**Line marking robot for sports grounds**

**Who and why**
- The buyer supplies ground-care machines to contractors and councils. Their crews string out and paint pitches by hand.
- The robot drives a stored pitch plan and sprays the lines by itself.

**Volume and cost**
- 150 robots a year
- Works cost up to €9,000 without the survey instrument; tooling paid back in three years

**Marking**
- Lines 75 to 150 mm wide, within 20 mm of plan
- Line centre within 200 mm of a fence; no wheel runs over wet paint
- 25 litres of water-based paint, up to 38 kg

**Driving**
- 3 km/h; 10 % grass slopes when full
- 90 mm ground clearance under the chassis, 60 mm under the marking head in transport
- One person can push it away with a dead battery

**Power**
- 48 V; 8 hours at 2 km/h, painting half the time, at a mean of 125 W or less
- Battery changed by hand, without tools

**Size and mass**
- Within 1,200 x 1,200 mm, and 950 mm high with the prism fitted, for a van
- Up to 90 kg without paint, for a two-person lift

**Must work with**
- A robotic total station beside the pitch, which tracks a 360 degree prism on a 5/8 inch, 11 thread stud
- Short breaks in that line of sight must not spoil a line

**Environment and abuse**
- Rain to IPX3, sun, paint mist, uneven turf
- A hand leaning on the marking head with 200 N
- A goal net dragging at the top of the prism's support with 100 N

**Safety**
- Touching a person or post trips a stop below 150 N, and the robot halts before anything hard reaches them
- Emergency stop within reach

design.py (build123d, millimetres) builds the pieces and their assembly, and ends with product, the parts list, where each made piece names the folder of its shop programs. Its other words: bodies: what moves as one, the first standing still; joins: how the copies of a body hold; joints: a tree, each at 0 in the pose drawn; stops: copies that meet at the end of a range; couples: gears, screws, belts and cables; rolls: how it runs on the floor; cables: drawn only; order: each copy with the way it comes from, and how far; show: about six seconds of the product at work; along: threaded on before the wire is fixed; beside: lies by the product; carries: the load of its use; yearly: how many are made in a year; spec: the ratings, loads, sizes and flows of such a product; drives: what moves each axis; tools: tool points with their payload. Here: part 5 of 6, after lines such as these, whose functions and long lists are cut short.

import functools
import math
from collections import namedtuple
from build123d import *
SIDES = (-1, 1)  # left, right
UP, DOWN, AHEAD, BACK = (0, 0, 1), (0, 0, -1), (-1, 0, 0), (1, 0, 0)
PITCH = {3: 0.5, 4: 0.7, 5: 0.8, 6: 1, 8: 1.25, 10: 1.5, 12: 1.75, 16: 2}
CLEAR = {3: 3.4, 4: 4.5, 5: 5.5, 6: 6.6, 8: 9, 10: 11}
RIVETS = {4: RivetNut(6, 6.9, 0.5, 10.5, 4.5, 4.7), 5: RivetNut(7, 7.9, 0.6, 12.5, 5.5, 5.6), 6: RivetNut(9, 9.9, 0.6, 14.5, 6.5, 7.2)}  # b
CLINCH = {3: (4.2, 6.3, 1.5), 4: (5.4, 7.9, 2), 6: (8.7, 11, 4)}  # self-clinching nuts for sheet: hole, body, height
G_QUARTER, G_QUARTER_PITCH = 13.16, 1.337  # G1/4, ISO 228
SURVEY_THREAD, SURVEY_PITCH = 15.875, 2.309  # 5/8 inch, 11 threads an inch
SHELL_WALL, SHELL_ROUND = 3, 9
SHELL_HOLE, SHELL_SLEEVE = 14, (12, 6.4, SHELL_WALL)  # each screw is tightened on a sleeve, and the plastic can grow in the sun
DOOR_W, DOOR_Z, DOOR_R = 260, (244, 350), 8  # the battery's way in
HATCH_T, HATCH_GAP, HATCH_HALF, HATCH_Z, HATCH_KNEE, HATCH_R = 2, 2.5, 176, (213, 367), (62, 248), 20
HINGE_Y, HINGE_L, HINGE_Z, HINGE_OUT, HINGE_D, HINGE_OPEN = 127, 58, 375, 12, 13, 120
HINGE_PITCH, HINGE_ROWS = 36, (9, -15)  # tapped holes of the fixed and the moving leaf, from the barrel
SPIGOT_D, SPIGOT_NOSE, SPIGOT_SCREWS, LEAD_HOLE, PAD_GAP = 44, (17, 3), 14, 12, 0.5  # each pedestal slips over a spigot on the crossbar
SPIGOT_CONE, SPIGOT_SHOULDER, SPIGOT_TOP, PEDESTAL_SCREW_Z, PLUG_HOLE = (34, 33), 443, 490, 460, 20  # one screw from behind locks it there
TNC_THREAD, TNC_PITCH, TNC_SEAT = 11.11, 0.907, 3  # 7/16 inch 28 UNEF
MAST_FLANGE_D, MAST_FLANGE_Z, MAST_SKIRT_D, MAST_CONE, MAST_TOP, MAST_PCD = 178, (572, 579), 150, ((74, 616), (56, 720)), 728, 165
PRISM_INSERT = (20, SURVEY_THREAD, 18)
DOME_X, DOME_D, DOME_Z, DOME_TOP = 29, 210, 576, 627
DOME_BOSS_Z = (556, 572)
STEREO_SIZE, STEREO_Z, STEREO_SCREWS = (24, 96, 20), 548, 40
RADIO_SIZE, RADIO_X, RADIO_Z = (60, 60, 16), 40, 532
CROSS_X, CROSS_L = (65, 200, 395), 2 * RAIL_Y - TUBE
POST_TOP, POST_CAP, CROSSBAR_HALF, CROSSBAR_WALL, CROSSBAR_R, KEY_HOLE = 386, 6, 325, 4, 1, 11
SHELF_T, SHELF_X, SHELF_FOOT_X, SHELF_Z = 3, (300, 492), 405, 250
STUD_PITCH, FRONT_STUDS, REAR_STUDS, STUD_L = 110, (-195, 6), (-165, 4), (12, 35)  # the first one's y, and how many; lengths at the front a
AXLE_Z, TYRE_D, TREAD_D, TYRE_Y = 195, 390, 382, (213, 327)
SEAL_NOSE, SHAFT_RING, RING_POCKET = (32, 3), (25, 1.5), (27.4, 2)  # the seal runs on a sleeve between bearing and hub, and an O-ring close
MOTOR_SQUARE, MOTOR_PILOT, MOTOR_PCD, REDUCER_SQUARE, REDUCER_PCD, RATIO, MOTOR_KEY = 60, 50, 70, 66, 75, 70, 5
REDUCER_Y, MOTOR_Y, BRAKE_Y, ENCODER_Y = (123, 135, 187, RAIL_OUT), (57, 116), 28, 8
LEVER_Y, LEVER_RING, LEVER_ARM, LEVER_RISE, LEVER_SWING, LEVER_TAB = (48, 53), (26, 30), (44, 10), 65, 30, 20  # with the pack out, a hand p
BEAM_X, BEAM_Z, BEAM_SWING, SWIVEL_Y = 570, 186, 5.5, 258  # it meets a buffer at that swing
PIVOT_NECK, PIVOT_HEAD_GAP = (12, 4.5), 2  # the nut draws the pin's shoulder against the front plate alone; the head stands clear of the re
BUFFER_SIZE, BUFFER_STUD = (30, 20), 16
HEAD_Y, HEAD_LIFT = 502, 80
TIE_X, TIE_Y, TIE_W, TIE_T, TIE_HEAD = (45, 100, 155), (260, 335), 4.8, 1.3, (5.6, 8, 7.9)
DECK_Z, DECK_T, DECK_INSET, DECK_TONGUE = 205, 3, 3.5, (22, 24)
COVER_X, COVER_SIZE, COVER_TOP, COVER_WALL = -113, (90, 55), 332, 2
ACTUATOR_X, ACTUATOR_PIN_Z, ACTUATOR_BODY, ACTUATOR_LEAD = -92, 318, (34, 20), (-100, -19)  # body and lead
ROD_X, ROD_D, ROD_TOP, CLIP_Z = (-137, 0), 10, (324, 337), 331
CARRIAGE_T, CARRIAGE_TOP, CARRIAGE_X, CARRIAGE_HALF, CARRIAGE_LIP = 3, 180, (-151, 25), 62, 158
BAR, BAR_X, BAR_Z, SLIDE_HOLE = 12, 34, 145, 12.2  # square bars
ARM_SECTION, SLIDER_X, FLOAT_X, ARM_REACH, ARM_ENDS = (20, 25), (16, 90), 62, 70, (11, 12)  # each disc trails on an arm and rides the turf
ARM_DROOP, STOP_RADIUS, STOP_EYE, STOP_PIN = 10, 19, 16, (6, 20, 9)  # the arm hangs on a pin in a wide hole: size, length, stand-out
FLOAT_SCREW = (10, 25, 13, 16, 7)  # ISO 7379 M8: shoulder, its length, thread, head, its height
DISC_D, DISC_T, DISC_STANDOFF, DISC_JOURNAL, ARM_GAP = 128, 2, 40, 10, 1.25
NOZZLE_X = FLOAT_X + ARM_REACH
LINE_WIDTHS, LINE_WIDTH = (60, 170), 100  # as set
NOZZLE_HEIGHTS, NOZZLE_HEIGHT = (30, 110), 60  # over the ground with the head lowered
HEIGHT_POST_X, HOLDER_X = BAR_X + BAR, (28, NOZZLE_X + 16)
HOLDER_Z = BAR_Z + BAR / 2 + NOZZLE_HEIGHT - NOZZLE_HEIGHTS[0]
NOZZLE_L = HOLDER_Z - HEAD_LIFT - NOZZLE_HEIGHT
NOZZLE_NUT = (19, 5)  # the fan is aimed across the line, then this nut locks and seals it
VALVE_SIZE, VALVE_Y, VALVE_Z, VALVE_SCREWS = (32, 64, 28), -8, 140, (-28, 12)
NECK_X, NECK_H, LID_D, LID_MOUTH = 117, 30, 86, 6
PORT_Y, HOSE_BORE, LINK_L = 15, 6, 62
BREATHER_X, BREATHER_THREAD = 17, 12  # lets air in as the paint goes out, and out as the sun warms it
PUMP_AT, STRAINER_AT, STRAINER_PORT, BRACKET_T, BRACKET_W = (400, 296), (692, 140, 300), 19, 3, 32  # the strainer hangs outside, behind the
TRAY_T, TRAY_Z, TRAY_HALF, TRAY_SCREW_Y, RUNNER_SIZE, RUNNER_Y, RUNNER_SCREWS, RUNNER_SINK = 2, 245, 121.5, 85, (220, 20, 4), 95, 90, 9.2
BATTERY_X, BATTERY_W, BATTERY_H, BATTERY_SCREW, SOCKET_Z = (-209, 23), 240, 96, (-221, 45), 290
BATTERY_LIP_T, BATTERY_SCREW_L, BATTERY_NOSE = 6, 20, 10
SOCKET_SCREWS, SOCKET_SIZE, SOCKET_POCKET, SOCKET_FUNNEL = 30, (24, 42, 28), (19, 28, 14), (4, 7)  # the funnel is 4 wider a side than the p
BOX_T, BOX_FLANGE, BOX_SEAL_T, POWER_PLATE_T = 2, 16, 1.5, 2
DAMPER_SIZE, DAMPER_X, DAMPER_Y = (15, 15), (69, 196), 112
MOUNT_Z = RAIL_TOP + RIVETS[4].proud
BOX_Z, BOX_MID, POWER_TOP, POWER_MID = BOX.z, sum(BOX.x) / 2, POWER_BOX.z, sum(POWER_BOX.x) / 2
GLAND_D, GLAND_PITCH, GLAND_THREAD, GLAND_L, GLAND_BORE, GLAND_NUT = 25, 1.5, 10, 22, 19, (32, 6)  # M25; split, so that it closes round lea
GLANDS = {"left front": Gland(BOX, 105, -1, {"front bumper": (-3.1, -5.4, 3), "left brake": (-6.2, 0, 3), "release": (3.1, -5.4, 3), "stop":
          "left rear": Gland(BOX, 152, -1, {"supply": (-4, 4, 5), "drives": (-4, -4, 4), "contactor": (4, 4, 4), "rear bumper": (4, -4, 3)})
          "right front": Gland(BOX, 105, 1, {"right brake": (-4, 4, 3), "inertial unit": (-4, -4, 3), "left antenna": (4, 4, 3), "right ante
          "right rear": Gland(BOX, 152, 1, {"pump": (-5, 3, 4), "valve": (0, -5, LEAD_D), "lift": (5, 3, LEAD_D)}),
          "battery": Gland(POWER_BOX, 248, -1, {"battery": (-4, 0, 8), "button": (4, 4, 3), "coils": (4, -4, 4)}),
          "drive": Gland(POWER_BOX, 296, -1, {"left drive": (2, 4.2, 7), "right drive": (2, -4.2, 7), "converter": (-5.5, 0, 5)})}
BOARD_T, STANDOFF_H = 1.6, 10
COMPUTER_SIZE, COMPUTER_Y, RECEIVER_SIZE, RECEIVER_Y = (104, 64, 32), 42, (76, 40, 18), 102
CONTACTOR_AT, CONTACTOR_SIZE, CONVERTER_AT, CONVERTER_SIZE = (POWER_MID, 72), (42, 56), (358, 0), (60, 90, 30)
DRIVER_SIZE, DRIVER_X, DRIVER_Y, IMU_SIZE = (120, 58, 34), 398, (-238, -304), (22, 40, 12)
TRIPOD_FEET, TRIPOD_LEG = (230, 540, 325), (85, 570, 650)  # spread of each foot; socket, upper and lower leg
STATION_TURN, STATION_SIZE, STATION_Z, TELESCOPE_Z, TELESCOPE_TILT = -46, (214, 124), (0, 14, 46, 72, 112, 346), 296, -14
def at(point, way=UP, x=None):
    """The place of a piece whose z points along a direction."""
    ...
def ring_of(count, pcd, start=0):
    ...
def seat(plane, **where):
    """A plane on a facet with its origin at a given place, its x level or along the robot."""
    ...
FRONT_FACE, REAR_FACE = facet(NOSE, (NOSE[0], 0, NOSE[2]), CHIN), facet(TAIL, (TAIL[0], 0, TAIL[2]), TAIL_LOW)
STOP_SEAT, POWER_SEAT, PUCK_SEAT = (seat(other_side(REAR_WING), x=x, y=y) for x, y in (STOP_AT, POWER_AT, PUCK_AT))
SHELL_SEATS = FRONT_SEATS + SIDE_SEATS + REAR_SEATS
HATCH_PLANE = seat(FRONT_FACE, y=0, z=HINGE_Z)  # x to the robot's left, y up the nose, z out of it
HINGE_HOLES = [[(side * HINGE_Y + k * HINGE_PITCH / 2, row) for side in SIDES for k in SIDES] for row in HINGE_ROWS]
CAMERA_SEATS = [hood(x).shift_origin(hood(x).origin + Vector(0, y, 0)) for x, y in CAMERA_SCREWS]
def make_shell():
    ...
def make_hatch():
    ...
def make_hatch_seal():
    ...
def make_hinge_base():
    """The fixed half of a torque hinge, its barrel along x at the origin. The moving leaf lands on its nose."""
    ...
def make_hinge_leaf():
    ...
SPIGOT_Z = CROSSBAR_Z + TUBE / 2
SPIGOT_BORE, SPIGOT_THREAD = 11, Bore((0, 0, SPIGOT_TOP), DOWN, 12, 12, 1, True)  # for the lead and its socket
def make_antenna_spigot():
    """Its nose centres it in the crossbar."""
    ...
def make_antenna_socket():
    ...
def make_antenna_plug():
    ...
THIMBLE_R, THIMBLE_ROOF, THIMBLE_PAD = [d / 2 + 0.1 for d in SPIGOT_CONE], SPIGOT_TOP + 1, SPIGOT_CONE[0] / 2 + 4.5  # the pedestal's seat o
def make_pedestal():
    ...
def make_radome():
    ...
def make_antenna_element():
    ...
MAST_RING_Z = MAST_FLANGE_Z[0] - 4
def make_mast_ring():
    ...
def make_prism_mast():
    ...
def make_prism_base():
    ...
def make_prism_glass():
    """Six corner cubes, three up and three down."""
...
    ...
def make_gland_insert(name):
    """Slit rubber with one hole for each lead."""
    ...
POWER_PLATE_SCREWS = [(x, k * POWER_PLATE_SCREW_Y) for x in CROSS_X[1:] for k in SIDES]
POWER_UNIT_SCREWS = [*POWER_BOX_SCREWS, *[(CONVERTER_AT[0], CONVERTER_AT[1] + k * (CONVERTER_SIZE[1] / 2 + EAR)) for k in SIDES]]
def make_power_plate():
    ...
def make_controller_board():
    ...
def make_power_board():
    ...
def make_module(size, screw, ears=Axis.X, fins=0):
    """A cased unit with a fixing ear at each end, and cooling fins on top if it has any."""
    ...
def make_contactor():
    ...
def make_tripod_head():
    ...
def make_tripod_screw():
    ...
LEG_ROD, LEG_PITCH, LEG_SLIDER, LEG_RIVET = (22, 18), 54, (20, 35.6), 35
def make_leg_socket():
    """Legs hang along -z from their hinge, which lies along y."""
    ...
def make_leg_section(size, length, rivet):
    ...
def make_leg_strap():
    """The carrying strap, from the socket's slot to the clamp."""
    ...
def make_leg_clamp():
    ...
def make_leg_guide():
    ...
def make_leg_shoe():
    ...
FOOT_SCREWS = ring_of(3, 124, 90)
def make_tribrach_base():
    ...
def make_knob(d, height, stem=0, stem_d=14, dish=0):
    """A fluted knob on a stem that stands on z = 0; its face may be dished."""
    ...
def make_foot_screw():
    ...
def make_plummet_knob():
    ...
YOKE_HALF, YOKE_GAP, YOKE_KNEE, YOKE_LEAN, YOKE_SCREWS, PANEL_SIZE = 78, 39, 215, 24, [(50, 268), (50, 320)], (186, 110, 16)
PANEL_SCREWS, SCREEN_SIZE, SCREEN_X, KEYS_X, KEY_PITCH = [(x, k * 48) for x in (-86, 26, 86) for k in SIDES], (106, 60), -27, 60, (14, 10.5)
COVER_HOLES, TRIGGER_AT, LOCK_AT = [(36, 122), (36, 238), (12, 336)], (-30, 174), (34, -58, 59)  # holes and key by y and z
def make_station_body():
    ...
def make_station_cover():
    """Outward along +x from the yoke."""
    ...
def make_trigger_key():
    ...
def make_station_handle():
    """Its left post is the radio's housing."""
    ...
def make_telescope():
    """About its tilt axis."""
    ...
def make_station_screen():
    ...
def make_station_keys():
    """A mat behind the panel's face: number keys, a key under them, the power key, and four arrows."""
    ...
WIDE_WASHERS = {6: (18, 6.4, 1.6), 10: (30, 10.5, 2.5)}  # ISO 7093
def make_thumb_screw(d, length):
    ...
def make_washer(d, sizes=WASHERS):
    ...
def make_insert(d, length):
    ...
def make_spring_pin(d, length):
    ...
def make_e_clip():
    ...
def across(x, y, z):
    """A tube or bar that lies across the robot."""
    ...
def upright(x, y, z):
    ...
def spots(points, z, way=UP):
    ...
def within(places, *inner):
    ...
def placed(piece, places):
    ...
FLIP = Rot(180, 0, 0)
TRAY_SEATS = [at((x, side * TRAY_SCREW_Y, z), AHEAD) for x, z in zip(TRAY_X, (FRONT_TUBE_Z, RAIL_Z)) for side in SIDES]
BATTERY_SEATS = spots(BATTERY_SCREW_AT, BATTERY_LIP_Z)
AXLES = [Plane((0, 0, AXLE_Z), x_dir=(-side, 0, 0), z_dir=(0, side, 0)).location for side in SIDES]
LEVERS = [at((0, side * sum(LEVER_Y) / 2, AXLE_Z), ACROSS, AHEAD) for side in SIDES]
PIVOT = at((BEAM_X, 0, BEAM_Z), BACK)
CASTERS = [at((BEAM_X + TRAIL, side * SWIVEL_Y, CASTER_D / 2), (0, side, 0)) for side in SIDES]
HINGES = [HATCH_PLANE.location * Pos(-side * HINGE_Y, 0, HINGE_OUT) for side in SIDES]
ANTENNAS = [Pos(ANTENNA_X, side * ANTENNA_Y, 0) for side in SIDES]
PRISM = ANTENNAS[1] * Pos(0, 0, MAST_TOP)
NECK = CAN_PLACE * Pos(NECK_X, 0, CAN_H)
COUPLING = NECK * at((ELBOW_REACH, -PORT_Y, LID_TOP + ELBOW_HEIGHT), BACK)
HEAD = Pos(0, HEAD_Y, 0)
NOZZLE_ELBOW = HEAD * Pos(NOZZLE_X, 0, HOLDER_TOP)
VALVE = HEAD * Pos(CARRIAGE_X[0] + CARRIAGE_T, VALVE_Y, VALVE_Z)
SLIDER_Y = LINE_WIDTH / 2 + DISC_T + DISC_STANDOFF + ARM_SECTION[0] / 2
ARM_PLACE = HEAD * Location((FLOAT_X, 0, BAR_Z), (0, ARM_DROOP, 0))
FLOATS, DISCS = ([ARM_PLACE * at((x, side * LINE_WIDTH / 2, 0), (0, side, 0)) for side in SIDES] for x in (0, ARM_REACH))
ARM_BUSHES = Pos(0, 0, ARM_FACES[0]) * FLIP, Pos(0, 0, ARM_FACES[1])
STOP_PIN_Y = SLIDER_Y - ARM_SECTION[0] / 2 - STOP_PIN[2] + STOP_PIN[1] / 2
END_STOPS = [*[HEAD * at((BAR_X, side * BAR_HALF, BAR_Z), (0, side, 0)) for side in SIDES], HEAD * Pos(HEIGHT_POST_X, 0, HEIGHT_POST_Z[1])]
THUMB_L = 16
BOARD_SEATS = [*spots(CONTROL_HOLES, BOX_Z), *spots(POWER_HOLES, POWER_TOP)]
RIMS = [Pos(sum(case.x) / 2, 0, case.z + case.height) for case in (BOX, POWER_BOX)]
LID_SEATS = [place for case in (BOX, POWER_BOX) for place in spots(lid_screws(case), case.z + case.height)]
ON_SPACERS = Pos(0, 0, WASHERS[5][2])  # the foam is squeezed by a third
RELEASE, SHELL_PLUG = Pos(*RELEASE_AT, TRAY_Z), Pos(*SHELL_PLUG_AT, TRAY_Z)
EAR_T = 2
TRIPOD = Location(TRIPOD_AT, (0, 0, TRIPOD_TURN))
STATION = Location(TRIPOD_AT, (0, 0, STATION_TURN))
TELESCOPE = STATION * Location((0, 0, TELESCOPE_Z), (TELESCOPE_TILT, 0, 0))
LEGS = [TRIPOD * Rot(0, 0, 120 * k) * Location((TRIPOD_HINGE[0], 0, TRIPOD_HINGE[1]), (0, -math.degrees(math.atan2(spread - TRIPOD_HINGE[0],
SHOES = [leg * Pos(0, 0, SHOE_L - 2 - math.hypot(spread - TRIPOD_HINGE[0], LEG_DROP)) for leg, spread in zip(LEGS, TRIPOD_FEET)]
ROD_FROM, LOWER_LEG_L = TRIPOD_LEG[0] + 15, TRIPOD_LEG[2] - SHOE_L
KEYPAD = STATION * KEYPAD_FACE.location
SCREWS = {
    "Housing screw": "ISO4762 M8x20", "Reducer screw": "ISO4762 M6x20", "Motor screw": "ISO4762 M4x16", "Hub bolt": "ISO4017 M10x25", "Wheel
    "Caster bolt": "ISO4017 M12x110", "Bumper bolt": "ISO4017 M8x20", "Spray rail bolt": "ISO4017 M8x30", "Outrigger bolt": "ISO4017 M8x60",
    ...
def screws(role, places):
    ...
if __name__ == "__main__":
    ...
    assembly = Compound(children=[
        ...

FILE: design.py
        HEAD * at((ACTUATOR_X, 0, ACTUATOR_PIN_Z), ACROSS) * make_spring_pin(5, COVER_SIZE[1]),  # Actuator pin
        HEAD * make_carriage(),  # Carriage
        HEAD * Pos(ROD_X[0], 0, 0) * make_front_rod(),  # Front rod
        HEAD * Pos(ROD_X[1], 0, 0) * make_rear_rod(),  # Rear rod
        HEAD * Location((ROD_X[1], 0, CLIP_Z), (0, 0, -90)) * make_split_pin(),  # Split pin
        *screws("Carriage screw", [HEAD * at((x, 0, CARRIAGE_TOP - CARRIAGE_T), DOWN) for x in CARRIAGE_SCREW_X]),  # Carriage screw
        VALVE * make_paint_valve(),  # Paint valve
        *screws("Valve screw", [HEAD * at((CARRIAGE_X[0], y, VALVE_SCREW_Z), AHEAD) for y in VALVE_SCREWS]),  # Valve screw
        HEAD * across(BAR_X, 0, BAR_Z) * make_width_bar(),  # Width bar
        HEAD * upright(HEIGHT_POST_X, 0, HEIGHT_POST_MID) * make_height_post(),  # Height post
        *placed(make_washer(6, WIDE_WASHERS), END_STOPS),  # Stop washer
        *screws("Stop screw", within(END_STOPS, Pos(0, 0, WIDE_WASHERS[6][2]))),  # Stop screw
        *placed(make_arm_slider(), [HEAD * Pos(SLIDER_MID, side * SLIDER_Y, BAR_Z) for side in SIDES]),  # Arm slider
        *placed(make_spring_pin(*STOP_PIN[:2]), [HEAD * at(STOP_PIN_AT + (0, side * STOP_PIN_Y, BAR_Z), ACROSS, AHEAD) for side in SIDES]),  # Stop pin
        *placed(make_float_screw(), within(FLOATS, Pos(0, 0, DISC_T + DISC_STANDOFF) * FLIP)),  # Float screw
        *placed(make_washer(10, WIDE_WASHERS), within(FLOATS, Pos(0, 0, DISC_T + DISC_STANDOFF - FLOAT_SCREW[1]))),  # Float washer
        *placed(make_disc_arm(), [ARM_PLACE * Pos(ARM_MID, side * (LINE_WIDTH + sum(ARM_FACES)) / 2, 0) for side in SIDES]),  # Disc arm
        *placed(make_flanged_bush(*DISC_BUSH), within(FLOATS, *ARM_BUSHES)),  # Float bush
        *placed(make_flanged_bush(*DISC_BUSH), within(DISCS, *ARM_BUSHES)),  # Disc bush
        *placed(make_disc(), DISCS),  # Disc
        *placed(make_disc_axle(), DISCS),  # Disc axle
        *placed(make_e_clip(), within(DISCS, Pos(0, 0, DISC_CLIP_Z + 0.05))),  # Disc clip
        HEAD * Pos(HOLDER_MID, 0, HOLDER_Z + ARM_SECTION[0] / 2) * make_nozzle_holder(),  # Nozzle holder
        *placed(make_thumb_screw(4, THUMB_L), [*[HEAD * at((BAR_X - BAR / 2 - THUMB_L, side * SLIDER_Y, BAR_Z), AHEAD) for side in SIDES], HEAD * at((HEIGHT_POST_X, BAR / 2 + THUMB_L, HOLDER_Z + ARM_SECTION[0] / 2), ACROSS)]),  # Clamp screw
        HEAD * Pos(NOZZLE_X, 0, HOLDER_Z) * make_nozzle_body(),  # Nozzle body
        HEAD * Pos(NOZZLE_X, 0, HOLDER_Z + 4 - NOZZLE_L) * make_nozzle_tip(),  # Nozzle tip
        HEAD * Pos(NOZZLE_X, 0, HOLDER_Z) * FLIP * make_panel_nut(G_QUARTER, *NOZZLE_NUT),  # Nozzle nut
        Pos(*PUMP_AT, SHELF_Z) * make_pump(),  # Pump
        Pos(*STRAINER_AT) * make_strainer(),  # Strainer
        *screws("Strainer screw", within([Pos(*STRAINER_AT)], *spots(STRAINER_SCREWS, BRACKET_T))),  # Strainer screw
        *screws("Pump screw", spots(SHELF_UNITS[1], SHELF_Z + 4)),  # Pump screw
        CAN_PLACE * make_canister(),  # Canister
        NECK * make_canister_cap(),  # Canister cap
        NECK * Pos(0, 0, NECK_H) * make_cap_seal(),  # Cap seal
        NECK * Pos(0, -PORT_Y, LID_CEILING) * make_suction_tube(),  # Suction tube
        NECK * Pos(BREATHER_X, 0, LID_TOP) * make_breather(),  # Breather
        *placed(make_elbow(), [*[NECK * Pos(0, side * PORT_Y, LID_TOP) for side in SIDES], NOZZLE_ELBOW]),  # Elbow
        COUPLING * make_hose_coupling(),  # Hose coupling

        Location() * make_battery_tray(),  # Battery tray
        *screws("Tray screw", within(TRAY_SEATS, Pos(0, 0, TRAY_T))),  # Tray screw
        *placed(make_runner(), [Pos(RUNNER_X, side * RUNNER_Y, TRAY_Z) for side in SIDES]),  # Runner
        *screws("Runner screw", spots(RUNNER_SCREW_AT, BATTERY_Z - 0.1)),  # Runner screw
        Pos(TRAY_X[1] - TRAY_T, 0, SOCKET_Z) * make_battery_socket(),  # Battery socket
        *screws("Socket screw", [at((TRAY_X[1], side * SOCKET_SCREWS, SOCKET_Z), BACK) for side in SIDES]),  # Socket screw
        RELEASE * Pos(0, 0, -TRAY_T) * make_release_switch(),  # Release switch
        RELEASE * make_panel_nut(12, 14, 3),  # Release switch nut
        SHELL_PLUG * make_shell_socket(),  # Shell socket
        SHELL_PLUG * Pos(0, 0, -TRAY_T) * FLIP * make_panel_nut(SHELL_SOCKET_THREADS[0], 28, 4),  # Shell socket nut
        SHELL_PLUG * make_shell_plug(),  # Shell plug
        Location() * make_battery(),  # Battery
        *placed(make_thumb_screw(5, BATTERY_SCREW_L), within(BATTERY_SEATS, Pos(0, 0, BATTERY_LIP_T))),  # Battery screw
        Pos(CROSS_X[0], 0, MOUNT_Z) * make_module(IMU_SIZE, CLEAR[4], Axis.Y),  # Inertial unit
        *screws("Inertial unit screw", spots(IMU_SCREWS, MOUNT_Z + EAR_T)),  # Inertial unit screw
        *placed(make_rubber_mount(*DAMPER_SIZE, 4, 10, 5), spots(DAMPERS, MOUNT_Z)),  # Damper
        Location() * make_electronics_box(),  # Electronics box
        *screws("Damper screw", spots(DAMPERS, BOX_FLOOR)),  # Damper screw
        *placed(make_cable_gland(), GLAND_SEATS.values()),  # Cable gland
        *placed(make_panel_nut(GLAND_D, *GLAND_NUT), within(GLAND_SEATS.values(), Pos(0, 0, -BOX_T) * FLIP)),  # Gland nut
        GLAND_SEATS["left front"] * make_gland_insert("left front"),  # Left front insert
        GLAND_SEATS["left rear"] * make_gland_insert("left rear"),  # Left rear insert
        GLAND_SEATS["right front"] * make_gland_insert("right front"),  # Right front insert
        GLAND_SEATS["right rear"] * make_gland_insert("right rear"),  # Right rear insert
        GLAND_SEATS["battery"] * make_gland_insert("battery"),  # Battery insert
        GLAND_SEATS["drive"] * make_gland_insert("drive"),  # Drive insert
        *placed(make_ring(STANDOFF_HOLE, 3, STANDOFF_H), BOARD_SEATS),  # Standoff
        CONTROL_BOARD * make_controller_board(),  # Controller board
        POWER_BOARD * make_power_board(),  # Power board
        *screws("Board screw", within(BOARD_SEATS, Pos(0, 0, STANDOFF_H + BOARD_T))),  # Board screw
        Pos(BOX_MID, COMPUTER_Y, BOX_FLOOR) * make_module(COMPUTER_SIZE, CLEAR[3], fins=9),  # Computer
        Pos(BOX_MID, RECEIVER_Y, BOX_FLOOR) * make_module(RECEIVER_SIZE, CLEAR[3]),  # Receiver
        *screws("Module screw", spots(BOX_UNIT_SCREWS, BOX_FLOOR + EAR_T)),  # Module screw
        RIMS[0] * make_box_seal(),  # Box seal
        RIMS[0] * ON_SPACERS * make_box_lid(),  # Box lid
        Location() * make_power_box(),  # Power box
        RIMS[1] * make_power_seal(),  # Power seal
        RIMS[1] * ON_SPACERS * make_power_lid(),  # Power lid
        *placed(make_washer(5), LID_SEATS),  # Lid spacer
        *screws("Lid screw", within(LID_SEATS, ON_SPACERS * Pos(0, 0, BOX_T))),  # Lid screw
        Location() * make_power_plate(),  # Power plate
        *screws("Power plate screw", spots(POWER_PLATE_SCREWS, POWER_TOP)),  # Power plate screw
        Pos(*CONTACTOR_AT, POWER_FLOOR) * make_contactor(),  # Contactor
        *screws("Contactor screw", spots(CONTACTOR_SCREWS, POWER_FLOOR + EAR_T)),  # Contactor screw
        Pos(*CONVERTER_AT, POWER_TOP) * make_module(CONVERTER_SIZE, CLEAR[4], Axis.Y, 12),  # Converter
        *screws("Power unit screw", spots(POWER_UNIT_SCREWS, POWER_TOP + EAR_T)),  # Power unit screw
        *placed(make_module(DRIVER_SIZE, CLEAR[4], fins=8), [Pos(DRIVER_X, y, SHELF_Z) for y in DRIVER_Y]),  # Motor driver
        *screws("Driver screw", spots(SHELF_UNITS[-1], SHELF_Z + EAR_T)),  # Driver screw

        Location() * make_shell(),  # Shell
        *placed(make_ring(*SHELL_SLEEVE), [plane.offset(-SHELL_WALL).location for plane in SHELL_SEATS]),  # Shell sleeve
        *placed(make_washer(6, WIDE_WASHERS), [plane.location for plane in SHELL_SEATS]),  # Shell washer
        *screws("Shell screw", [plane.offset(WIDE_WASHERS[6][2]).location for plane in SHELL_SEATS]),  # Shell screw
        HATCH_PLANE.offset(HATCH_GAP).location * make_hatch(),  # Hatch
        seat(FRONT_FACE, y=0, z=sum(DOOR_Z) / 2).offset(HATCH_GAP).location * make_hatch_seal(),  # Hatch seal
        *placed(make_hinge_base(), HINGES),  # Hinge base
        *placed(make_hinge_leaf(), HINGES),  # Hinge leaf
        *screws("Hinge screw", within([HATCH_PLANE.location], *spots(HINGE_HOLES[0], -SHELL_WALL, DOWN))),  # Hinge screw
        *screws("Hatch screw", within([HATCH_PLANE.location], *spots(HINGE_HOLES[1], HATCH_GAP, DOWN))),  # Hatch screw
        STOP_SEAT.location * make_stop_body(),  # Stop button body
        STOP_SEAT.location * make_stop_head(),  # Stop button head
        STOP_SEAT.offset(-SHELL_WALL).location * FLIP * make_panel_nut(22, 28, 5),  # Stop button nut
        STOP_SEAT.location * make_stop_contacts(),  # Stop contacts
        POWER_SEAT.location * make_power_button(),  # Power button
        POWER_SEAT.offset(-SHELL_WALL).location * FLIP * make_panel_nut(19, 22, 3),  # Power button nut
        PUCK_SEAT.location * make_puck_antenna(),  # Modem antenna
        PUCK_SEAT.offset(-SHELL_WALL).location * FLIP * make_panel_nut(12, 17, 3),  # Modem antenna nut
        Location() * make_camera_stand(),  # Camera stand
        *placed(make_insert(5, 8), [plane.location * FLIP for plane in CAMERA_SEATS]),  # Stand insert
        *screws("Stand screw", [plane.offset(-SHELL_WALL).location * FLIP for plane in CAMERA_SEATS]),  # Stand screw
        Pos(STEREO_X + STEREO_SIZE[0] / 2, 0, STEREO_Z) * make_stereo_camera(),  # Stereo camera
        Pos(RADIO_X, 0, RADIO_Z) * make_module(RADIO_SIZE, CLEAR[3], Axis.Y),  # Radio
        *screws("Camera screw", [*spots(STEREO_SEATS, STEREO_Z + 3), *spots(RADIO_SCREWS, RADIO_Z + EAR_T)]),  # Camera screw
        Pos(DOME_X, 0, 0) * make_dome(),  # Dome
        *screws("Dome screw", spots(DOME_SCREWS, DOME_BOSS_Z[0], DOWN)),  # Dome screw
        *placed(make_pedestal(), ANTENNAS),  # Pedestal
        *screws("Pedestal screw", within(ANTENNAS, at((THIMBLE_PAD, 0, PEDESTAL_SCREW_Z), BACK))),  # Pedestal screw
        *placed(make_antenna_spigot(), ANTENNAS),  # Antenna spigot
        *screws("Spigot screw", within(ANTENNAS, *[at((0, k * SPIGOT_SCREWS, SPIGOT_Z - CROSSBAR_WALL), DOWN) for k in SIDES])),  # Spigot screw
        *placed(make_antenna_socket(), within(ANTENNAS, Pos(0, 0, SPIGOT_TOP))),  # Antenna socket
        *placed(make_antenna_plug(), within(ANTENNAS, Pos(0, 0, SPIGOT_TOP + TNC_SEAT + 2))),  # Antenna plug
        *placed(make_antenna_element(), ANTENNAS),  # Antenna element
        *placed(make_radome(), ANTENNAS),  # Radome
        ANTENNAS[1] * make_mast_ring(),  # Mast ring
        ANTENNAS[1] * make_prism_mast(),  # Prism mast
        *screws("Mast screw", within(ANTENNAS[1:], *spots(ring_of(6, MAST_PCD, 8), MAST_RING_Z, DOWN))),  # Mast screw
        PRISM * Pos(0, 0, -PRISM_INSERT[2]) * make_ring(*PRISM_INSERT),  # Prism insert
        PRISM * make_prism_base(),  # Prism base
        PRISM * make_prism_glass(),  # Prism glass
        PRISM * make_prism_cap(),  # Prism cap

        TRIPOD * make_tripod_head(),  # Tripod head
        TRIPOD * make_tripod_screw(),  # Tripod screw
        *placed(make_leg_socket(), LEGS),  # Leg socket
        *placed(make_leg_section(LEG_ROD, TRIPOD_LEG[1] - ROD_FROM - 36, 3), within(LEGS, *[Rot(0, 0, turn) * Pos(0, LEG_PITCH / 2, -ROD_FROM) for turn in (180, 0)])),  # Leg rod
        *placed(make_leg_clamp(), within(LEGS, Pos(0, 0, 36 - TRIPOD_LEG[1]))),  # Leg clamp
        *placed(make_leg_section(LEG_SLIDER, LOWER_LEG_L, 2), within(SHOES, Pos(0, 0, LOWER_LEG_L))),  # Leg slider
        *placed(make_leg_guide(), within(SHOES, Pos(0, 0, LOWER_LEG_L))),  # Leg guide
        *placed(make_leg_shoe(), SHOES),  # Leg shoe
        LEGS[0] * make_leg_strap(),  # Leg strap
        STATION * make_tribrach_base(),  # Tribrach base
        *placed(make_foot_screw(), within([STATION], *spots(FOOT_SCREWS, STATION_Z[1]))),  # Foot screw
        STATION * make_station_body(),  # Station body

        *placed(make_station_cover(), [STATION * Rot(0, 0, turn) * Pos(YOKE_HALF, 0, 0) for turn in (180, 0)]),  # Station cover
        STATION * make_station_handle(),  # Station handle
        TELESCOPE * make_telescope(),  # Telescope
        TELESCOPE * at((0, -74, 0), (0, -1, 0)) * make_knob(36, 22, 2, 30, 4),  # Eyepiece
        *placed(make_knob(42, 14, 3, dish=1.5), [STATION * at((STATION_SIZE[0] / 2, 0, z), BACK) for z in (140, 208)]),  # Drive knob
        STATION * at((-STATION_SIZE[0] / 2, -20, 160), AHEAD) * make_plummet_knob(),  # Plummet knob
        STATION * at(LOCK_AT, (0, -1, 0)) * make_knob(22, 12, 1),  # Lock knob
        STATION * at((STATION_SIZE[0] / 2, *TRIGGER_AT), BACK) * make_trigger_key(),  # Trigger key
        KEYPAD * Pos(SCREEN_X, 0, -3) * make_station_screen(),  # Station screen
        KEYPAD * Pos(KEYS_X, 0, 0) * make_station_keys(),  # Station keys
    ])


# ---------------------------------------------------------------- The product
STEEL, STAINLESS, SHEET_ALU, BAR_ALU, PROFILE_ALU = "mild steel S235", "stainless steel 304", "aluminium 5052-H32", "aluminium 6061-T6", "aluminium 6063-T6"
DARK, WHITE, WHITE_PLASTIC = "#55585c paint", "#dcdddf paint", "#dcdddf plastic"


def made(material, finish, *names):
    return {name: {"folder": name.lower().replace(" ", "_"), "material": material, "finish": finish} for name in names}


def thread(male, d, start, end, pitch=None):
    return {"male": male, "d": d, "pitch": pitch or PITCH[d], "from": list(start), "to": list(end)}


def unit(name, **parts):
    """The parts of one bought unit, each with its material, finish, grams and threads."""
    return {part.replace("_", " "): {"bought": name, "material": material, "finish": finish, "grams": grams, **({"threads": threads} if threads else {})} for part, (material, finish, grams, *threads) in parts.items()}


def standard(name, *roles):
    return {role: {"bought": name} for role in roles}


def axial(male, d, low, high, pitch=None):
    return thread(male, d, (0, 0, low), (0, 0, high), pitch)


def copies(name, count=1, first=1):
    return [f"{name}-{first + k}" for k in range(count)]


def one(*names):
    return [f"{name}-1" for name in names]


def of_side(k, *names, each=1):
    """The copies on the left (0) or on the right (1)."""
    return [copy for name in names for copy in copies(name, each, 1 + k * each)]


def first(what):
    return {"put": [what] if isinstance(what, str) else what}


def put(what, way=UP, travel=60, path=None):
    return {**first(what), "path": path} if path else {**first(what), "from": [round(v, 5) for v in Vector(way).normalized()], "travel": travel}


def group(name, steps, way=UP, travel=60, path=None):
    return [{"group": name, "steps": steps}, put("@" + name, way, travel, path)]


def joined(kind, pairs):
    return [[a, b, kind] for a, b in pairs]


def hinge(name, on, moves, place, axis, **words):
    return {"name": name, "type": "hinge", "on": on, "moves": moves, "at": list(place), "axis": list(axis), **words}


def slide(name, on, moves, place, axis, reach, **words):
    return {**hinge(name, on, moves, place, axis, range=reach, **words), "type": "slide"}


NAMED_SIDES = list(enumerate(("left", "right")))
OUTWARD = [(0, side, 0) for side in SIDES]
INWARD = OUTWARD[::-1]
CAN_UP, CAN_BACK = (tuple(axis.direction) for axis in (CAN_PLACE.z_axis, CAN_PLACE.x_axis))
NOSE_OUT, WING_OUT, WING_IN, HOOD_OUT = HATCH_PLANE.z_dir, STOP_SEAT.z_dir, -STOP_SEAT.z_dir, [plane.z_dir for plane in CAMERA_SEATS]

IN_THE_WET = ("Belly screw", "Shell screw", "Face screw", "Guide screw", "Carriage screw", "Valve screw", "Stop screw", "Pump screw", "Strainer screw", "Pedestal screw")
LOCKED_OTHERWISE = ("Caster bolt", "Mast screw", "Camera screw", "Dome screw")  # by a lock nut, or in the plastic

pieces = {
    **made(STEEL, DARK, "Side rail", "Axle tube", "Cross tube", "Front tube", "Corner plate", "Bumper stub", "Outrigger", "Tail rail", "Tail cap", "Post", "Post cap", "Drive plate", "Pivot plate", "Front pivot plate", "Left shelf", "Right shelf", "Rear tab",
           "Tube boss", "Bar sleeve", "Cradle floor", "Cradle cheek", "Bumper plate", "Bumper band", "Rear bar", "Rear beam", "Pivot sleeve", "Swivel housing", "Caster fork", "Caster stem",
           "Spray rail", "Spray band", "Spray deck", "Lift cover", "Cover cap", "Battery tray", "Strainer bracket"),
    **made(STEEL, "zinc steel", "Front tab", "Rail spacer", "Swivel spacer", "Axle spacer", "Wheel spacer"),
    **made("steel C45", "zinc steel", "Drive shaft", "Wheel hub", "Hub washer", "Pivot pin"),
    **made(STAINLESS, "stainless steel", "Carriage", "Width bar", "Height post", "Front rod", "Rear rod", "Disc", "Disc axle", "Seal sleeve"),
    **made(BAR_ALU, "aluminium", "Bearing housing", "Crossbar", "Antenna spigot", "Arm slider", "Disc arm", "Nozzle holder"),
    **made(PROFILE_ALU, "aluminium", "Front edge rail", "Rear edge rail"),
    **made(SHEET_ALU, "aluminium", "Belly plate", "Rim web", "Rim hoop", "Power plate", "Power box", "Power lid"),
    **made(SHEET_ALU, DARK, "Electronics box", "Box lid"),  # coated, it sheds the computer's heat better than bare metal
    **made(SHEET_ALU, WHITE, "Hatch"),
    **made("ASA", WHITE_PLASTIC, "Shell", "Wheel face", "Pedestal", "Radome", "Prism mast", "Dome"),
    **made("PA12", WHITE, "Mast ring", "Wheel cap"),
    **made("ASA", "#55585c plastic", "Camera stand"),
    **made("acetal (POM)", WHITE_PLASTIC, "Rod guide", "Runner", "Canister cap"),
    **made("PA6", WHITE_PLASTIC, "Caster hub"),
    **made("HDPE", WHITE_PLASTIC, "Canister"),
    **made("rubber NR", "black rubber", "Tyre", "Caster tyre"),
    **made("rubber EPDM", "#606266 rubber", "Front edge", "Rear edge", "Cap seal"),
    **made("foam", "black rubber", "Hatch seal", "Box seal", "Power seal"),
    **made("FR4", "green plastic", "Controller board", "Power board"),

    **{role: {"bought": name + " A2" * (role in IN_THE_WET) + " with locking patch" * (role not in LOCKED_OTHERWISE), "finish": "stainless steel" if role in IN_THE_WET else "zinc steel"} for role, name in SCREWS.items()},
    **standard("ISO7089 M5", "Lid spacer"), **standard("ISO7089 M8", "Bolt washer"), **standard("ISO7089 M12", "Pivot washer", "Caster washer"), **standard("ISO7040 M12", "Pivot nut", "Caster nut"), **standard("ISO7040 M16", "Stem nut"),
    **standard(f"STUD M4x{STUD_L[0]}", "Front edge stud"), **standard(f"STUD M4x{STUD_L[1]}", "Rear edge stud"), **standard("ISO7089 M4", "Edge washer"), **standard("ISO10511 M4", "Edge nut"),
    **standard("ORING {}x{}".format(*SHAFT_RING), "Sleeve ring"),
    **{f"Clinch nut M{d}": {"bought": f"CLINCH M{d}"} for d in CLINCH},
    **standard("BEARING 6205", "Drive bearing inner", "Drive bearing outer"), **standard("BEARING 6204", "Swivel bearing inner", "Swivel bearing outer"), **standard("BEARING 6201", "Caster bearing inner", "Caster bearing outer"),
    **standard("INSERT M5x8", "Stand insert"), **standard(f"STANDOFF M3x{STANDOFF_H}", "Standoff"), **standard("DIN6799 8", "Disc clip"),
    **unit("shim ring 16 x 22 x 1.5, stainless steel, DIN 988", Pivot_shim=("stainless steel", "stainless steel", 2.1)),
    **unit("large washer ISO7093 M10, 30 x 2.5, stainless steel", Float_washer=("stainless steel", "stainless steel", 12)),
    **unit("shoulder screw 10 x 25, M8, ISO 7379, stainless steel, with locking patch", Float_screw=("stainless steel", "stainless steel", 30, axial(True, 8, 0, -FLOAT_SCREW[2]))),
    **unit("knurled brass insert 5/8 inch 11 UNC, 20 x 18, heat-set", Prism_insert=("brass", "brass", 18, axial(False, SURVEY_THREAD, PRISM_INSERT[2], 0, SURVEY_PITCH))),
    **unit("cable tie 4.8 x 200, nylon, 220 N, UV-stabilised", Cable_tie=("PA6", "black plastic", 1), Outrigger_tie=("PA6", "black plastic", 1)),
    **unit("aluminium round spacer M6 x 3, plain, outside 12", Shell_sleeve=("aluminium", "aluminium", 0.7)),
    **unit("aluminium round spacer M4 x 20, plain, outside 8", Edge_spacer=("aluminium", "aluminium", 1.9)),
    **unit("large washer ISO7093 M6, 18 x 1.6, stainless steel", Shell_washer=("stainless steel", "stainless steel", 3), Stop_washer=("stainless steel", "stainless steel", 3)),
    **unit("bore circlip DIN 472 52 x 2, groove 55 x 2.15", Drive_circlip=("spring steel", "blackened steel", 8)),
    **unit("bore circlip DIN 472 47 x 1.75, groove 49.5 x 1.85", Swivel_circlip=("spring steel", "blackened steel", 6)),
    **unit("rotary shaft seal 35 x 52 x 7, type AS, nbr", Shaft_seal=("rubber NBR", "black rubber", 18)),
    **unit("parallel key DIN6885 A 8 x 7 x 25, steel C45", Hub_key=("steel C45", "steel", 10)),
    **unit("parallel key DIN6885 A 6 x 6 x 20, steel C45", Input_key=("steel C45", "steel", 5)),
    **unit("flanged plain bush 16 x 18 x 17, flange 24, plastic", Pivot_bush=("acetal (POM)", "grey plastic", 2)),
    **unit("flanged plain bush 10 x 12 x 10, flange 18, plastic", Disc_bush=("acetal (POM)", "grey plastic", 1), Float_bush=("acetal (POM)", "grey plastic", 1)),
    **unit("slotted spring pin ISO 8752 5 x 55, heavy duty", Actuator_pin=("spring steel", "blackened steel", 5)),
    **unit("slotted spring pin ISO 8752 6 x 20, stainless steel", Stop_pin=("stainless steel", "stainless steel", 3)),
    **unit("opened split pin ISO1234 2 x 20, in 10 mm rod, stainless steel", Split_pin=("stainless steel", "stainless steel", 0.65)),
    **unit("knurled thumb screw DIN 653 M4 x 16, stainless steel", Clamp_screw=("stainless steel", "stainless steel", 7, axial(True, 4, 0, -THUMB_L))),
    **unit("knurled thumb screw DIN 653 M5 x 20, stainless steel", Battery_screw=("stainless steel", "stainless steel", 13, axial(True, 5, 0, -BATTERY_SCREW_L))),
    **unit("tube end plug for tube 30 x 30 x 1-2.5", Tube_plug=("LDPE", "black plastic", 4)),
    **unit("tube end plug for tube 35 x 20 x 1-2", Bar_plug=("LDPE", "#55585c plastic", 3)),
    **unit("rubber buffer mount 30 x 20 M8, one stud 16 mm", Beam_buffer=("rubber NR", "black rubber", 35, axial(True, 8, 0, -BUFFER_STUD))),
    **unit("rubber buffer mount 15 x 15 M4, stud 10 mm and tapped hole", Damper=("rubber NR", "black rubber", 7, axial(True, 4, 0, -10), axial(False, 4, DAMPER_SIZE[1], DAMPER_SIZE[1] - 5))),
    **unit("split cable gland M25 x 1.5, nylon, IP66, with lock nut and a multi-hole EPDM insert",
           Cable_gland=("PA6", "black plastic", 14, axial(True, GLAND_D, 0, -GLAND_THREAD, GLAND_PITCH)), Gland_nut=("PA6", "black plastic", 3, axial(False, GLAND_D, 0, GLAND_NUT[1], GLAND_PITCH)),
           **{f"{name.capitalize()} insert": ("rubber EPDM", "black rubber", 3) for name in GLANDS}),
    **unit("rubber grommet for a 12 mm hole, 12 x 8, 4 mm panel", Antenna_grommet=("rubber EPDM", "black rubber", 1)),
    **unit("slit rubber grommet for an 8 mm hole, 8 x 5, 3 mm panel", Deck_grommet=("rubber EPDM", "black rubber", 0.4)),
    **{f"Rivet nut M{d}": {"bought": f"blind rivet nut M{d}, reduced head, sheet 0.5-3, steel", "material": "zinc steel", "finish": "zinc steel", "grams": grams,
                           "threads": [axial(False, d, nut.proud - nut.length + nut.thread, nut.proud - nut.length)]} for (d, nut), grams in zip(RIVETS.items(), (1.1, 1.64, 3.36))},
    **unit("torque hinge 58 x 48, 1.5 N m, stop at 120 degrees, for M4",
           Hinge_base=("stainless steel", "stainless steel", 60, *[thread(False, 4, (k * HINGE_PITCH / 2, HINGE_ROWS[0], -HINGE_OUT), (k * HINGE_PITCH / 2, HINGE_ROWS[0], 6.5 - HINGE_OUT)) for k in SIDES]),
           Hinge_leaf=("stainless steel", "stainless steel", 50, *[thread(False, 4, (k * HINGE_PITCH / 2, HINGE_ROWS[1], HATCH_GAP + HATCH_T - HINGE_OUT), (k * HINGE_PITCH / 2, HINGE_ROWS[1], -1)) for k in SIDES])),

    **unit(f"planetary gearbox size 60, two stages, {RATIO}:1, 40 N m rated, 64 N m peak, keyed hollow output 18",
           Reducer_case=("steel", "blackened steel", 920, *[thread(False, 4, (x, y, REDUCER_Y[0]), (x, y, REDUCER_Y[1])) for x, y in MOTOR_SCREWS]), Reducer_output=("steel", "steel", 190), Reducer_input=("steel", "steel", 80)),
    **unit("brushless servo motor 60 mm, 48 V 200 W, 3000 rpm, 0.64 N m, with 2500 line encoder, and 24 V 7 W spring brake with a latching hand release lever and its switch",
           Motor_stator=("aluminium", "black paint", 750), Motor_rotor=("steel", "steel", 300), Motor_brake=("steel", "black paint", 380), Brake_lever=("steel", "zinc steel", 35), Motor_encoder=("PA6", "black plastic", 70)),
    **unit("servo drive 48 V, 10 A rated, 20 A peak, CANopen, 24 V inputs for safe torque off and for a limit in each direction, IP65", Motor_driver=("aluminium", "black paint", 350)),
    **unit("linear actuator 24 V 20 W, stroke 80, 150 N rated, 300 N peak, 18 mm/s, self-locking, with limit switches and wiper",
           Actuator_body=("aluminium", "aluminium", 260), Actuator_rod=("stainless steel", "stainless steel", 70, axial(False, 6, CARRIAGE_TOP, CARRIAGE_TOP + 14))),
    **unit("three-way solenoid valve 24 V 6 W, 6 bar, EPDM seals, push-in ports for 8 mm tube",
           Paint_valve=("PP", WHITE_PLASTIC, 130, *[thread(False, 4, (0, y - VALVE_Y, VALVE_SCREW_Z - VALVE_Z), (10, y - VALVE_Y, VALVE_SCREW_Z - VALVE_Z)) for y in VALVE_SCREWS])),
    **unit("diaphragm pump 24 V 45 W, 2 L/min open flow, 1 L/min at 3 bar, with bypass valve 3.5 bar, PP head, EPDM diaphragm, push-in ports for 8 mm tube", Pump=("PP", "black plastic", 730)),
    **unit("inline strainer 50 mesh, PP, push-in ports for 8 mm tube", Strainer=("PP", "black plastic", 50, *[thread(False, 4, (x, y, 0), (x, y, -9)) for x, y in STRAINER_SCREWS])),
    **unit("flat fan spray nozzle 80 degrees, size 02, G1/4 body with anti-drip valve and bayonet cap",
           Nozzle_body=("PP", "black plastic", 25, axial(True, G_QUARTER, -NOZZLE_NUT[1] - 2, 8, G_QUARTER_PITCH)), Nozzle_tip=("stainless steel", "stainless steel", 2)),
    **unit("sealing lock nut G1/4 with PTFE ring, stainless steel", Nozzle_nut=("stainless steel", "stainless steel", 7, axial(False, G_QUARTER, 0, NOZZLE_NUT[1], G_QUARTER_PITCH))),
    **unit("acetal push-fit swivel elbow for liquids, G1/4 with O-ring to 8 mm tube, 10 bar", Elbow=("acetal (POM)", WHITE_PLASTIC, 12, axial(True, G_QUARTER, 0, -7, G_QUARTER_PITCH))),
    **unit("breather vent M6 x 12, open to air both ways by a 2 mm cross hole, without membrane, PP", Breather=("PP", "black plastic", 1, axial(True, 6, 0, -BREATHER_THREAD))),
    **unit("quick coupling with 8 mm stem and elbow outlet for 8 mm tube", Hose_coupling=("acetal (POM)", WHITE_PLASTIC, 20)),
    **unit(f"dip tube {SUCTION_D} x {SUCTION_L + SUCTION_SEAT + 1} with G1/4 nipple, PP", Suction_tube=("PP", WHITE_PLASTIC, 18, axial(True, G_QUARTER, 0, SUCTION_SEAT + 1, G_QUARTER_PITCH))),

    **unit("lithium battery pack 48 V 21 Ah 1 kWh, with protection board (BMS), thermistor and plug", Battery=("aluminium", "black paint", 8000)),
    **unit("blind-mate battery socket 2 poles, 60 V 45 A, with a funnel that gathers 4 mm a side", Battery_socket=("PA6", "black plastic", 25, *[thread(False, 4, (0, k * SOCKET_SCREWS, 0), (-7, k * SOCKET_SCREWS, 0)) for k in SIDES])),
    **unit("sealed DC contactor 60 V 50 A, coil 24 V 3 W", Contactor=("PA6", "black plastic", 170)),
    **unit("DC-DC converter 48 V to 24 V 8 A, remote on, IP67", Converter=("aluminium", "aluminium", 280)),
    **unit("navigation and vision computer 24 V 15 W, with 4G modem and Bluetooth", Computer=("aluminium", "black paint", 320)),
    **unit("dual-antenna RTK GNSS receiver 5 V 2 W", Receiver=("aluminium", "aluminium", 80)),
    **unit("inertial measurement unit 5 V 0.5 W, IP67", Inertial_unit=("aluminium", "aluminium", 25)),
    **unit("data radio 5 V 2 W with built-in antenna, for the total station and RTK base", Radio=("ABS", "black plastic", 70)),
    **unit("stereo camera 5 V 2 W, USB", Stereo_camera=("aluminium", "black paint", 60)),
    **unit("active multi-band GNSS antenna element 118 mm, 5 V, with 150 mm coaxial lead", Antenna_element=("aluminium", "aluminium", 170)),
    **unit("TNC crimp plug, straight, IP67", Antenna_plug=("brass", "zinc steel", 12, axial(False, TNC_THREAD, 0, 8, TNC_PITCH))),
    **unit("TNC panel socket M12 x 1, IP67, on a 3 mm coaxial lead with MMCX plug", Antenna_socket=("brass", "zinc steel", 18, axial(True, SPIGOT_THREAD.d, 0, -8, SPIGOT_THREAD.pitch), axial(True, TNC_THREAD, TNC_SEAT, TNC_SEAT + 10, TNC_PITCH))),
    **unit("toggle switch for a 12 mm hole, changeover, 24 V 5 A, IP67, with nut", Release_switch=("PA6", "black plastic", 20, axial(True, 12, 0, 11, 0.75)), Release_switch_nut=("brass", "zinc steel", 1.4, axial(False, 12, 0, 3, 0.75))),
    **unit("keyed circular panel socket M24, 14 poles 60 V 3 A and one coaxial, IP67, with nut",
           Shell_socket=("PA6", "black plastic", 20, axial(True, SHELL_SOCKET_THREADS[0], 0, -12, 1), axial(True, SHELL_SOCKET_THREADS[1], 3, 15, 1)), Shell_socket_nut=("PA6", "black plastic", 2, axial(False, SHELL_SOCKET_THREADS[0], 0, 4, 1))),
    **unit("keyed circular plug with screw ring, 14 poles 60 V 3 A and one coaxial, IP67", Shell_plug=("PA6", "black plastic", 30, axial(False, SHELL_SOCKET_THREADS[1], 5, 15, 1))),
    **unit("4G puck antenna 28 mm, M12 stud, with nut", Modem_antenna=("ASA", WHITE_PLASTIC, 20, axial(True, 12, 0, -14, 1)), Modem_antenna_nut=("brass", "zinc steel", 3, axial(False, 12, 0, 3, 1))),
    **unit("ribbon switch 14 x 3 x 598, 24 V 1 A, closes at 5 N, with 8k2 end resistor, for safety edges", Front_ribbon_switch=("PVC", "black plastic", 45)),
    **unit("ribbon switch 14 x 3 x 384, 24 V 1 A, closes at 5 N, with 8k2 end resistor, for safety edges", Rear_ribbon_switch=("PVC", "black plastic", 30)),
    **unit("emergency stop switch for a 22 mm hole, low 30 mm mushroom, twist release, 2 NC 24 V 3 A, IP65",
           Stop_button_body=("PA6", "#a8a8a8 plastic", 14, axial(True, 22, 0, -16, 1.5)), Stop_button_head=("PA6", "#c8281e plastic", 8), Stop_button_nut=("PA6", "black plastic", 3, axial(False, 22, 0, 5, 1.5)), Stop_contacts=("PA6", "black plastic", 25)),
    **unit("panel push button 19 mm, latching, stainless steel, 60 V 1 A, IP67", Power_button=("stainless steel", "stainless steel", 18, axial(True, 19, 0, -16, 1)), Power_button_nut=("brass", "zinc steel", 3, axial(False, 19, 0, 3, 1))),
    **unit("360 degree survey prism, 5/8 inch stud",
           Prism_base=("aluminium", "#303234 paint", 150, axial(True, SURVEY_THREAD, 0, -16, SURVEY_PITCH)), Prism_glass=("glass", "chrome", 110), Prism_cap=("aluminium", "#303234 paint", 120)),
    **unit("aluminium survey tripod with telescopic legs and 5/8 inch centre screw",
           Tripod_head=("aluminium", "#8a8c90 paint", 700), Tripod_screw=("brass", "#404244 plastic", 120, axial(True, SURVEY_THREAD, 0, 10, SURVEY_PITCH)), Leg_socket=("aluminium", "#8a8c90 paint", 220), Leg_rod=("aluminium", WHITE, 130),
           Leg_clamp=("PA6", "#8a8c90 plastic", 90), Leg_slider=("aluminium", WHITE, 210), Leg_guide=("PA6", "#8a8c90 plastic", 15), Leg_shoe=("steel", "#8a8c90 paint", 200), Leg_strap=("fabric", "black plastic", 12)),
    **unit("robotic total station with tribrach and its own battery",
           Tribrach_base=("aluminium", "#f0b818 paint", 350, axial(False, SURVEY_THREAD, 0, 12, SURVEY_PITCH)), Foot_screw=("ABS", "#404244 plastic", 50), Station_body=("aluminium", "#f0b818 paint", 3500), Station_cover=("ABS", "#9c3030 plastic", 300),
           Station_handle=("ABS", "#46484c plastic", 250), Telescope=("aluminium", "#f0b818 paint", 1000), Eyepiece=("ABS", "#303234 plastic", 30), Drive_knob=("ABS", "#55585c plastic", 20), Plummet_knob=("ABS", "#55585c plastic", 15),
           Lock_knob=("ABS", "#303234 plastic", 5), Trigger_key=("silicone", "#f0b818 plastic", 1), Station_screen=("glass", "#8c9090 plastic", 20), Station_keys=("silicone", "#e8e4d0 plastic", 10)),
}
for name in ("Drive circlip", "Swivel circlip", "Disc clip", "Split pin", "Cable tie", "Outrigger tie", "Antenna grommet", "Deck grommet"):
    pieces[name]["flexible"] = True
pieces["Pivot pin"]["threads"] = [axial(True, PIVOT_NECK[0], PIVOT_TIP, PIVOT_RELIEF_Z + PIVOT_RELIEF[1])]

bodies = {"frame": one("Axle tube"), "rear beam": [*one("Rear beam", "Pivot sleeve"), *[c for k, _ in NAMED_SIDES for c in of_side(k, "Pivot bush", "Swivel housing", "Swivel circlip") + of_side(k, "Swivel bearing outer", each=2)]],
          "carriage": [*one("Carriage", "Width bar", "Height post", "Front rod", "Rear rod", "Split pin", "Actuator rod", "Paint valve"), *copies("Carriage screw", 3), *copies("Valve screw", 2), *copies("Stop washer", 3), *copies("Stop screw", 3)],
          "nozzle": [*one("Nozzle holder", "Nozzle body", "Nozzle tip", "Nozzle nut"), "Elbow-3", "Clamp screw-3"],
          "hatch": [*one("Hatch", "Hatch seal"), *copies("Hinge leaf", 2), *copies("Hatch screw", 4)]}
joints = [hinge("beam", "frame", "rear beam", PIVOT.position, BACK, range=[-BEAM_SWING, BEAM_SWING], holds_by="load"),  # the load is the ground under the casters, which rocks it
          slide("head lift", "frame", "carriage", (ACTUATOR_X, HEAD_Y, DECK_Z), DOWN, [0, HEAD_LIFT]),
          slide("nozzle height", "carriage", "nozzle", (HEIGHT_POST_X, HEAD_Y, HOLDER_Z), UP, [h - NOZZLE_HEIGHT for h in NOZZLE_HEIGHTS], holds_by=["Clamp screw-3", "Height post-1"]),
          hinge("hatch", "frame", "hatch", HATCH_PLANE.offset(HINGE_OUT).origin, ACROSS, range=[0, HINGE_OPEN], holds_by=["Hinge base-1", "Hinge leaf-1"])]
stops = [*[{"joint": "beam", "at": -side * BEAM_SWING, "between": ["Rear beam-1", buffer]} for side, buffer in zip(SIDES, copies("Beam buffer", 2))],
         {"joint": "head lift", "at": 0, "between": one("Actuator rod", "Actuator body")},  # its limit switch ends the way down; the split pin only catches the head
         {"joint": "nozzle height", "at": NOZZLE_HEIGHTS[0] - NOZZLE_HEIGHT, "between": one("Nozzle holder", "Width bar")}, {"joint": "nozzle height", "at": NOZZLE_HEIGHTS[1] - NOZZLE_HEIGHT, "between": ["Nozzle holder-1", "Stop washer-3"]},
         {"joint": "hatch", "at": HINGE_OPEN, "between": one("Hinge leaf", "Hinge base")}]
couples, drives = [], [{"joint": "head lift", "by": one("Actuator body", "Actuator rod"), "rated": 150, "peak": 300, "speed": 18, "brake": True}]
WIDTH_RANGE = [(width - LINE_WIDTH) / 2 for width in LINE_WIDTHS]
for k, side in NAMED_SIDES:
    bodies[f"{side} wheel"] = [*of_side(k, "Drive shaft", "Hub key", "Input key", "Reducer output", "Seal sleeve", "Sleeve ring", "Wheel hub", "Hub washer", "Hub bolt", "Rim web", "Rim hoop", "Tyre", "Wheel face", "Wheel cap"),
                               *of_side(k, "Drive bearing inner", each=2), *of_side(k, "Wheel screw", each=4), *of_side(k, "Face screw", each=3)]
    bodies[f"{side} rotor"] = of_side(k, "Motor rotor", "Reducer input")
    bodies[f"{side} lever"] = of_side(k, "Brake lever")
    bodies[f"{side} fork"] = of_side(k, "Caster stem", "Caster fork", "Stem nut", "Swivel spacer", "Axle spacer", "Caster bolt", "Caster washer", "Caster nut") + of_side(k, "Swivel bearing inner", "Caster bearing inner", "Wheel spacer", each=2)
    bodies[f"{side} caster"] = of_side(k, "Caster hub", "Caster tyre") + of_side(k, "Caster bearing outer", each=2)
    bodies[f"{side} slider"] = of_side(k, "Arm slider", "Clamp screw", "Stop pin", "Float screw", "Float washer")
    bodies[f"{side} arm"] = of_side(k, "Disc arm") + of_side(k, "Float bush", "Disc bush", each=2)
    bodies[f"{side} disc"] = of_side(k, "Disc", "Disc axle", "Disc clip")
    joints += [hinge(f"{side} drive", "frame", f"{side} wheel", (0, SIDES[k] * sum(TYRE_Y) / 2, AXLE_Z), OUTWARD[0]),
               hinge(f"{side} motor", "frame", f"{side} rotor", (0, SIDES[k] * sum(MOTOR_Y) / 2, AXLE_Z), OUTWARD[0]),
               hinge(f"{side} brake release", "frame", f"{side} lever", LEVERS[k].position, OUTWARD[0], range=[0, LEVER_SWING], holds_by=of_side(k, "Brake lever", "Motor brake")),
               hinge(f"{side} swivel", "rear beam", f"{side} fork", (BEAM_X, SIDES[k] * SWIVEL_Y, BEAM_Z), UP),
               hinge(f"{side} caster wheel", f"{side} fork", f"{side} caster", CASTERS[k].position, OUTWARD[0]),
               slide(f"{side} width", "carriage", f"{side} slider", (BAR_X, HEAD_Y + SIDES[k] * SLIDER_Y, BAR_Z), OUTWARD[k], WIDTH_RANGE, holds_by=[*of_side(k, "Clamp screw"), "Width bar-1"]),
               hinge(f"{side} float", f"{side} slider", f"{side} arm", FLOATS[k].position, OUTWARD[0], range=[0, FLOAT_RANGE]),  # it hangs on its stop until the turf lifts it
               hinge(f"{side} disc", f"{side} arm", f"{side} disc", DISCS[k].position, OUTWARD[0])]
    stops += [{"joint": f"{side} width", "at": end, "between": [*of_side(k, "Arm slider"), stop]} for end, stop in zip(WIDTH_RANGE, ["Carriage-1", *of_side(k, "Stop washer")])]
    stops += [{"joint": f"{side} float", "at": end, "between": of_side(k, "Disc arm", "Stop pin")} for end in (0, FLOAT_RANGE)]
    stops += [{"joint": f"{side} brake release", "at": end, "between": of_side(k, "Brake lever", "Motor brake")} for end in (0, LEVER_SWING)]
    couples.append({"follows": f"{side} motor", "drive": f"{side} drive", "ratio": RATIO, "between": of_side(k, "Reducer input", "Reducer output"), "unit": True})
    drives.append({"joint": f"{side} drive", "by": of_side(k, "Motor stator", "Motor rotor"), "rated": 40, "peak": 60, "speed": 257, "brake": True})  # 3.1 km/h


def seated(name, *hosts):
    """The copies of a name, in their order, each with the copy that it sits in."""
    return zip(copies(name, len(hosts)), hosts)


RAILS, TAILS, SHELVES, PIVOT_PLATES = copies("Side rail", 2), copies("Tail rail", 2), one("Left shelf", "Right shelf"), one("Pivot plate", "Front pivot plate")
joins = [
    *joined("weld", [*[(rail, tube) for rail in RAILS for tube in [*one("Axle tube", "Front tube"), *copies("Cross tube", 2)]], *[(stub, "Front tube-1") for stub in copies("Bumper stub", 2)], ("Outrigger-1", RAILS[1]), one("Corner plate", "Front tube"),
                     *zip(SHELVES, RAILS), *[(plate, rail) for plate in PIVOT_PLATES for rail in TAILS], *seated("Tail cap", *TAILS),
                     *seated("Tube boss", *copies("Bumper stub", 2), *2 * one("Front tube"), "Outrigger-1", *2 * TAILS), *seated("Bar sleeve", *2 * one("Rear bar")), ("Strainer bracket-1", TAILS[1]),
                     one("Bumper plate", "Bumper band"), one("Rear beam", "Pivot sleeve"), one("Spray rail", "Spray band"), one("Spray band", "Spray deck"), one("Spray deck", "Lift cover"), one("Lift cover", "Cover cap"),
                     one("Carriage", "Width bar"), one("Width bar", "Height post")]),
    *joined("snap", [one("Front edge", "Front edge rail"), one("Rear edge", "Rear edge rail")]),  # the lips are stretched over the rail on the bench; its nuts then clamp them
    *joined("glue", [one("Front edge", "Bumper band"), one("Rear edge", "Rear bar")]),  # only their ends, beyond the rails
    *joined("glue", [one("Front ribbon switch", "Front edge rail"), one("Rear ribbon switch", "Rear edge rail"), one("Hatch seal", "Hatch")]),
    *joined("press", [*seated("Front edge stud", *FRONT_STUDS[1] * one("Front edge rail")), *seated("Rear edge stud", *REAR_STUDS[1] * one("Rear edge rail"))]),
    *joined("press", [*seated("Tube plug", "Front tube-1", *2 * RAILS, "Outrigger-1"), *seated("Bar plug", *2 * one("Rear bar")), *seated("Pivot bush", *2 * one("Pivot sleeve")),
                      *seated("Standoff", *4 * one("Electronics box"), *4 * one("Power box")), *seated("Clinch nut M3", *4 * one("Electronics box")),
                      *seated("Clinch nut M4", *4 * SHELVES[:1], *4 * SHELVES[1:], *4 * one("Battery tray"), *4 * one("Electronics box"), *6 * one("Power plate"), *4 * one("Power box")),
                      *seated("Clinch nut M6", *copies("Front tab", 2), *2 * SHELVES[:1], *2 * SHELVES[1:], *copies("Rear tab", 2)), one("Actuator pin", "Lift cover"), *seated("Stop pin", *copies("Arm slider", 2))]),
    *joined("press", [*seated("Stand insert", *4 * one("Camera stand")), one("Prism insert", "Prism mast")]),  # knurled, and melted in with a hot tip
    *joined("press", [one("Hose coupling", "Elbow")]),  # the elbow's collet grips the stem and lets it go
    *joined("snap", [*seated("Antenna grommet", *2 * one("Crossbar")), one("Deck grommet", "Spray deck")]),
    *joined("crimp", [*seated("Rivet nut M4", *2 * one("Axle tube"), *2 * one("Cross tube"), *2 * one("Axle tube"), *sorted(2 * copies("Cross tube", 2))),
                      *seated("Rivet nut M5", *4 * RAILS, *6 * one("Front tube"), *2 * one("Axle tube"), *2 * one("Battery tray")), *seated("Rivet nut M6", *sorted(2 * TAILS))]),
    *joined("tie", [*seated("Cable tie", *len(TIE_X) * one("Spray rail")), *seated("Outrigger tie", *len(TIE_Y) * one("Outrigger"))]),
    ["Canister-1", "Cradle floor-1", "rests"]]
for k, _ in NAMED_SIDES:
    joins += joined("weld", [of_side(k, "Post", "Side rail"), of_side(k, "Post cap", "Post"), of_side(k, "Drive plate", "Side rail"), [*of_side(k, "Tail rail"), "Cross tube-2"], of_side(k, "Rear tab", "Tail rail"),
                             [*of_side(k, "Cradle cheek"), "Cradle floor-1"], [*of_side(k, "Swivel housing"), "Rear beam-1"], of_side(k, "Caster stem", "Caster fork"), of_side(k, "Rim web", "Rim hoop"), of_side(k, "Disc", "Disc axle")])
    joins += joined("glue", [of_side(k, "Tyre", "Rim hoop"), of_side(k, "Caster tyre", "Caster hub"), of_side(k, "Radome", "Pedestal")])
    joins += joined("press", [of_side(k, "Shaft seal", "Bearing housing"), *[(ring, *of_side(k, seat_)) for name, seat_ in (("Drive bearing inner", "Drive shaft"), ("Caster bearing outer", "Caster hub"), ("Swivel bearing outer", "Swivel housing"), ("Float bush", "Disc arm"), ("Disc bush", "Disc arm")) for ring in of_side(k, name, each=2)]])
    joins += joined("snap", [of_side(k, "Wheel cap", "Wheel face"), of_side(k, "Disc clip", "Disc axle")])


def bearing(name, number):
    return [f"{name} bearing inner-{number}", f"{name} bearing outer-{number}"]


def drive_steps(k, side):
    """Shaft and bearings into the housing, reducer and motor behind it; the whole goes in through the drive plate."""
    out, inward = OUTWARD[k], INWARD[k]
    shaft = [first(of_side(k, "Drive shaft")), put(bearing("Drive", 2 * k + 1), inward), put(bearing("Drive", 2 * k + 2), out), put(of_side(k, "Input key"), AXLES[k].x_axis.direction, 15)]
    return group(f"{side} drive", [
        first(of_side(k, "Bearing housing")), *group(f"{side} shaft", shaft, out, 120), put(of_side(k, "Drive circlip"), out), put(of_side(k, "Shaft seal"), out),
        put(of_side(k, "Reducer case", "Reducer output", "Reducer input"), inward), put(of_side(k, "Reducer screw", each=4), inward, 30),
        put(of_side(k, "Motor stator", "Motor rotor", "Motor brake", "Brake lever", "Motor encoder"), inward), put(of_side(k, "Motor screw", each=4), inward, 25)], out, 220) + [put(of_side(k, "Housing screw", each=4), out, 30)]
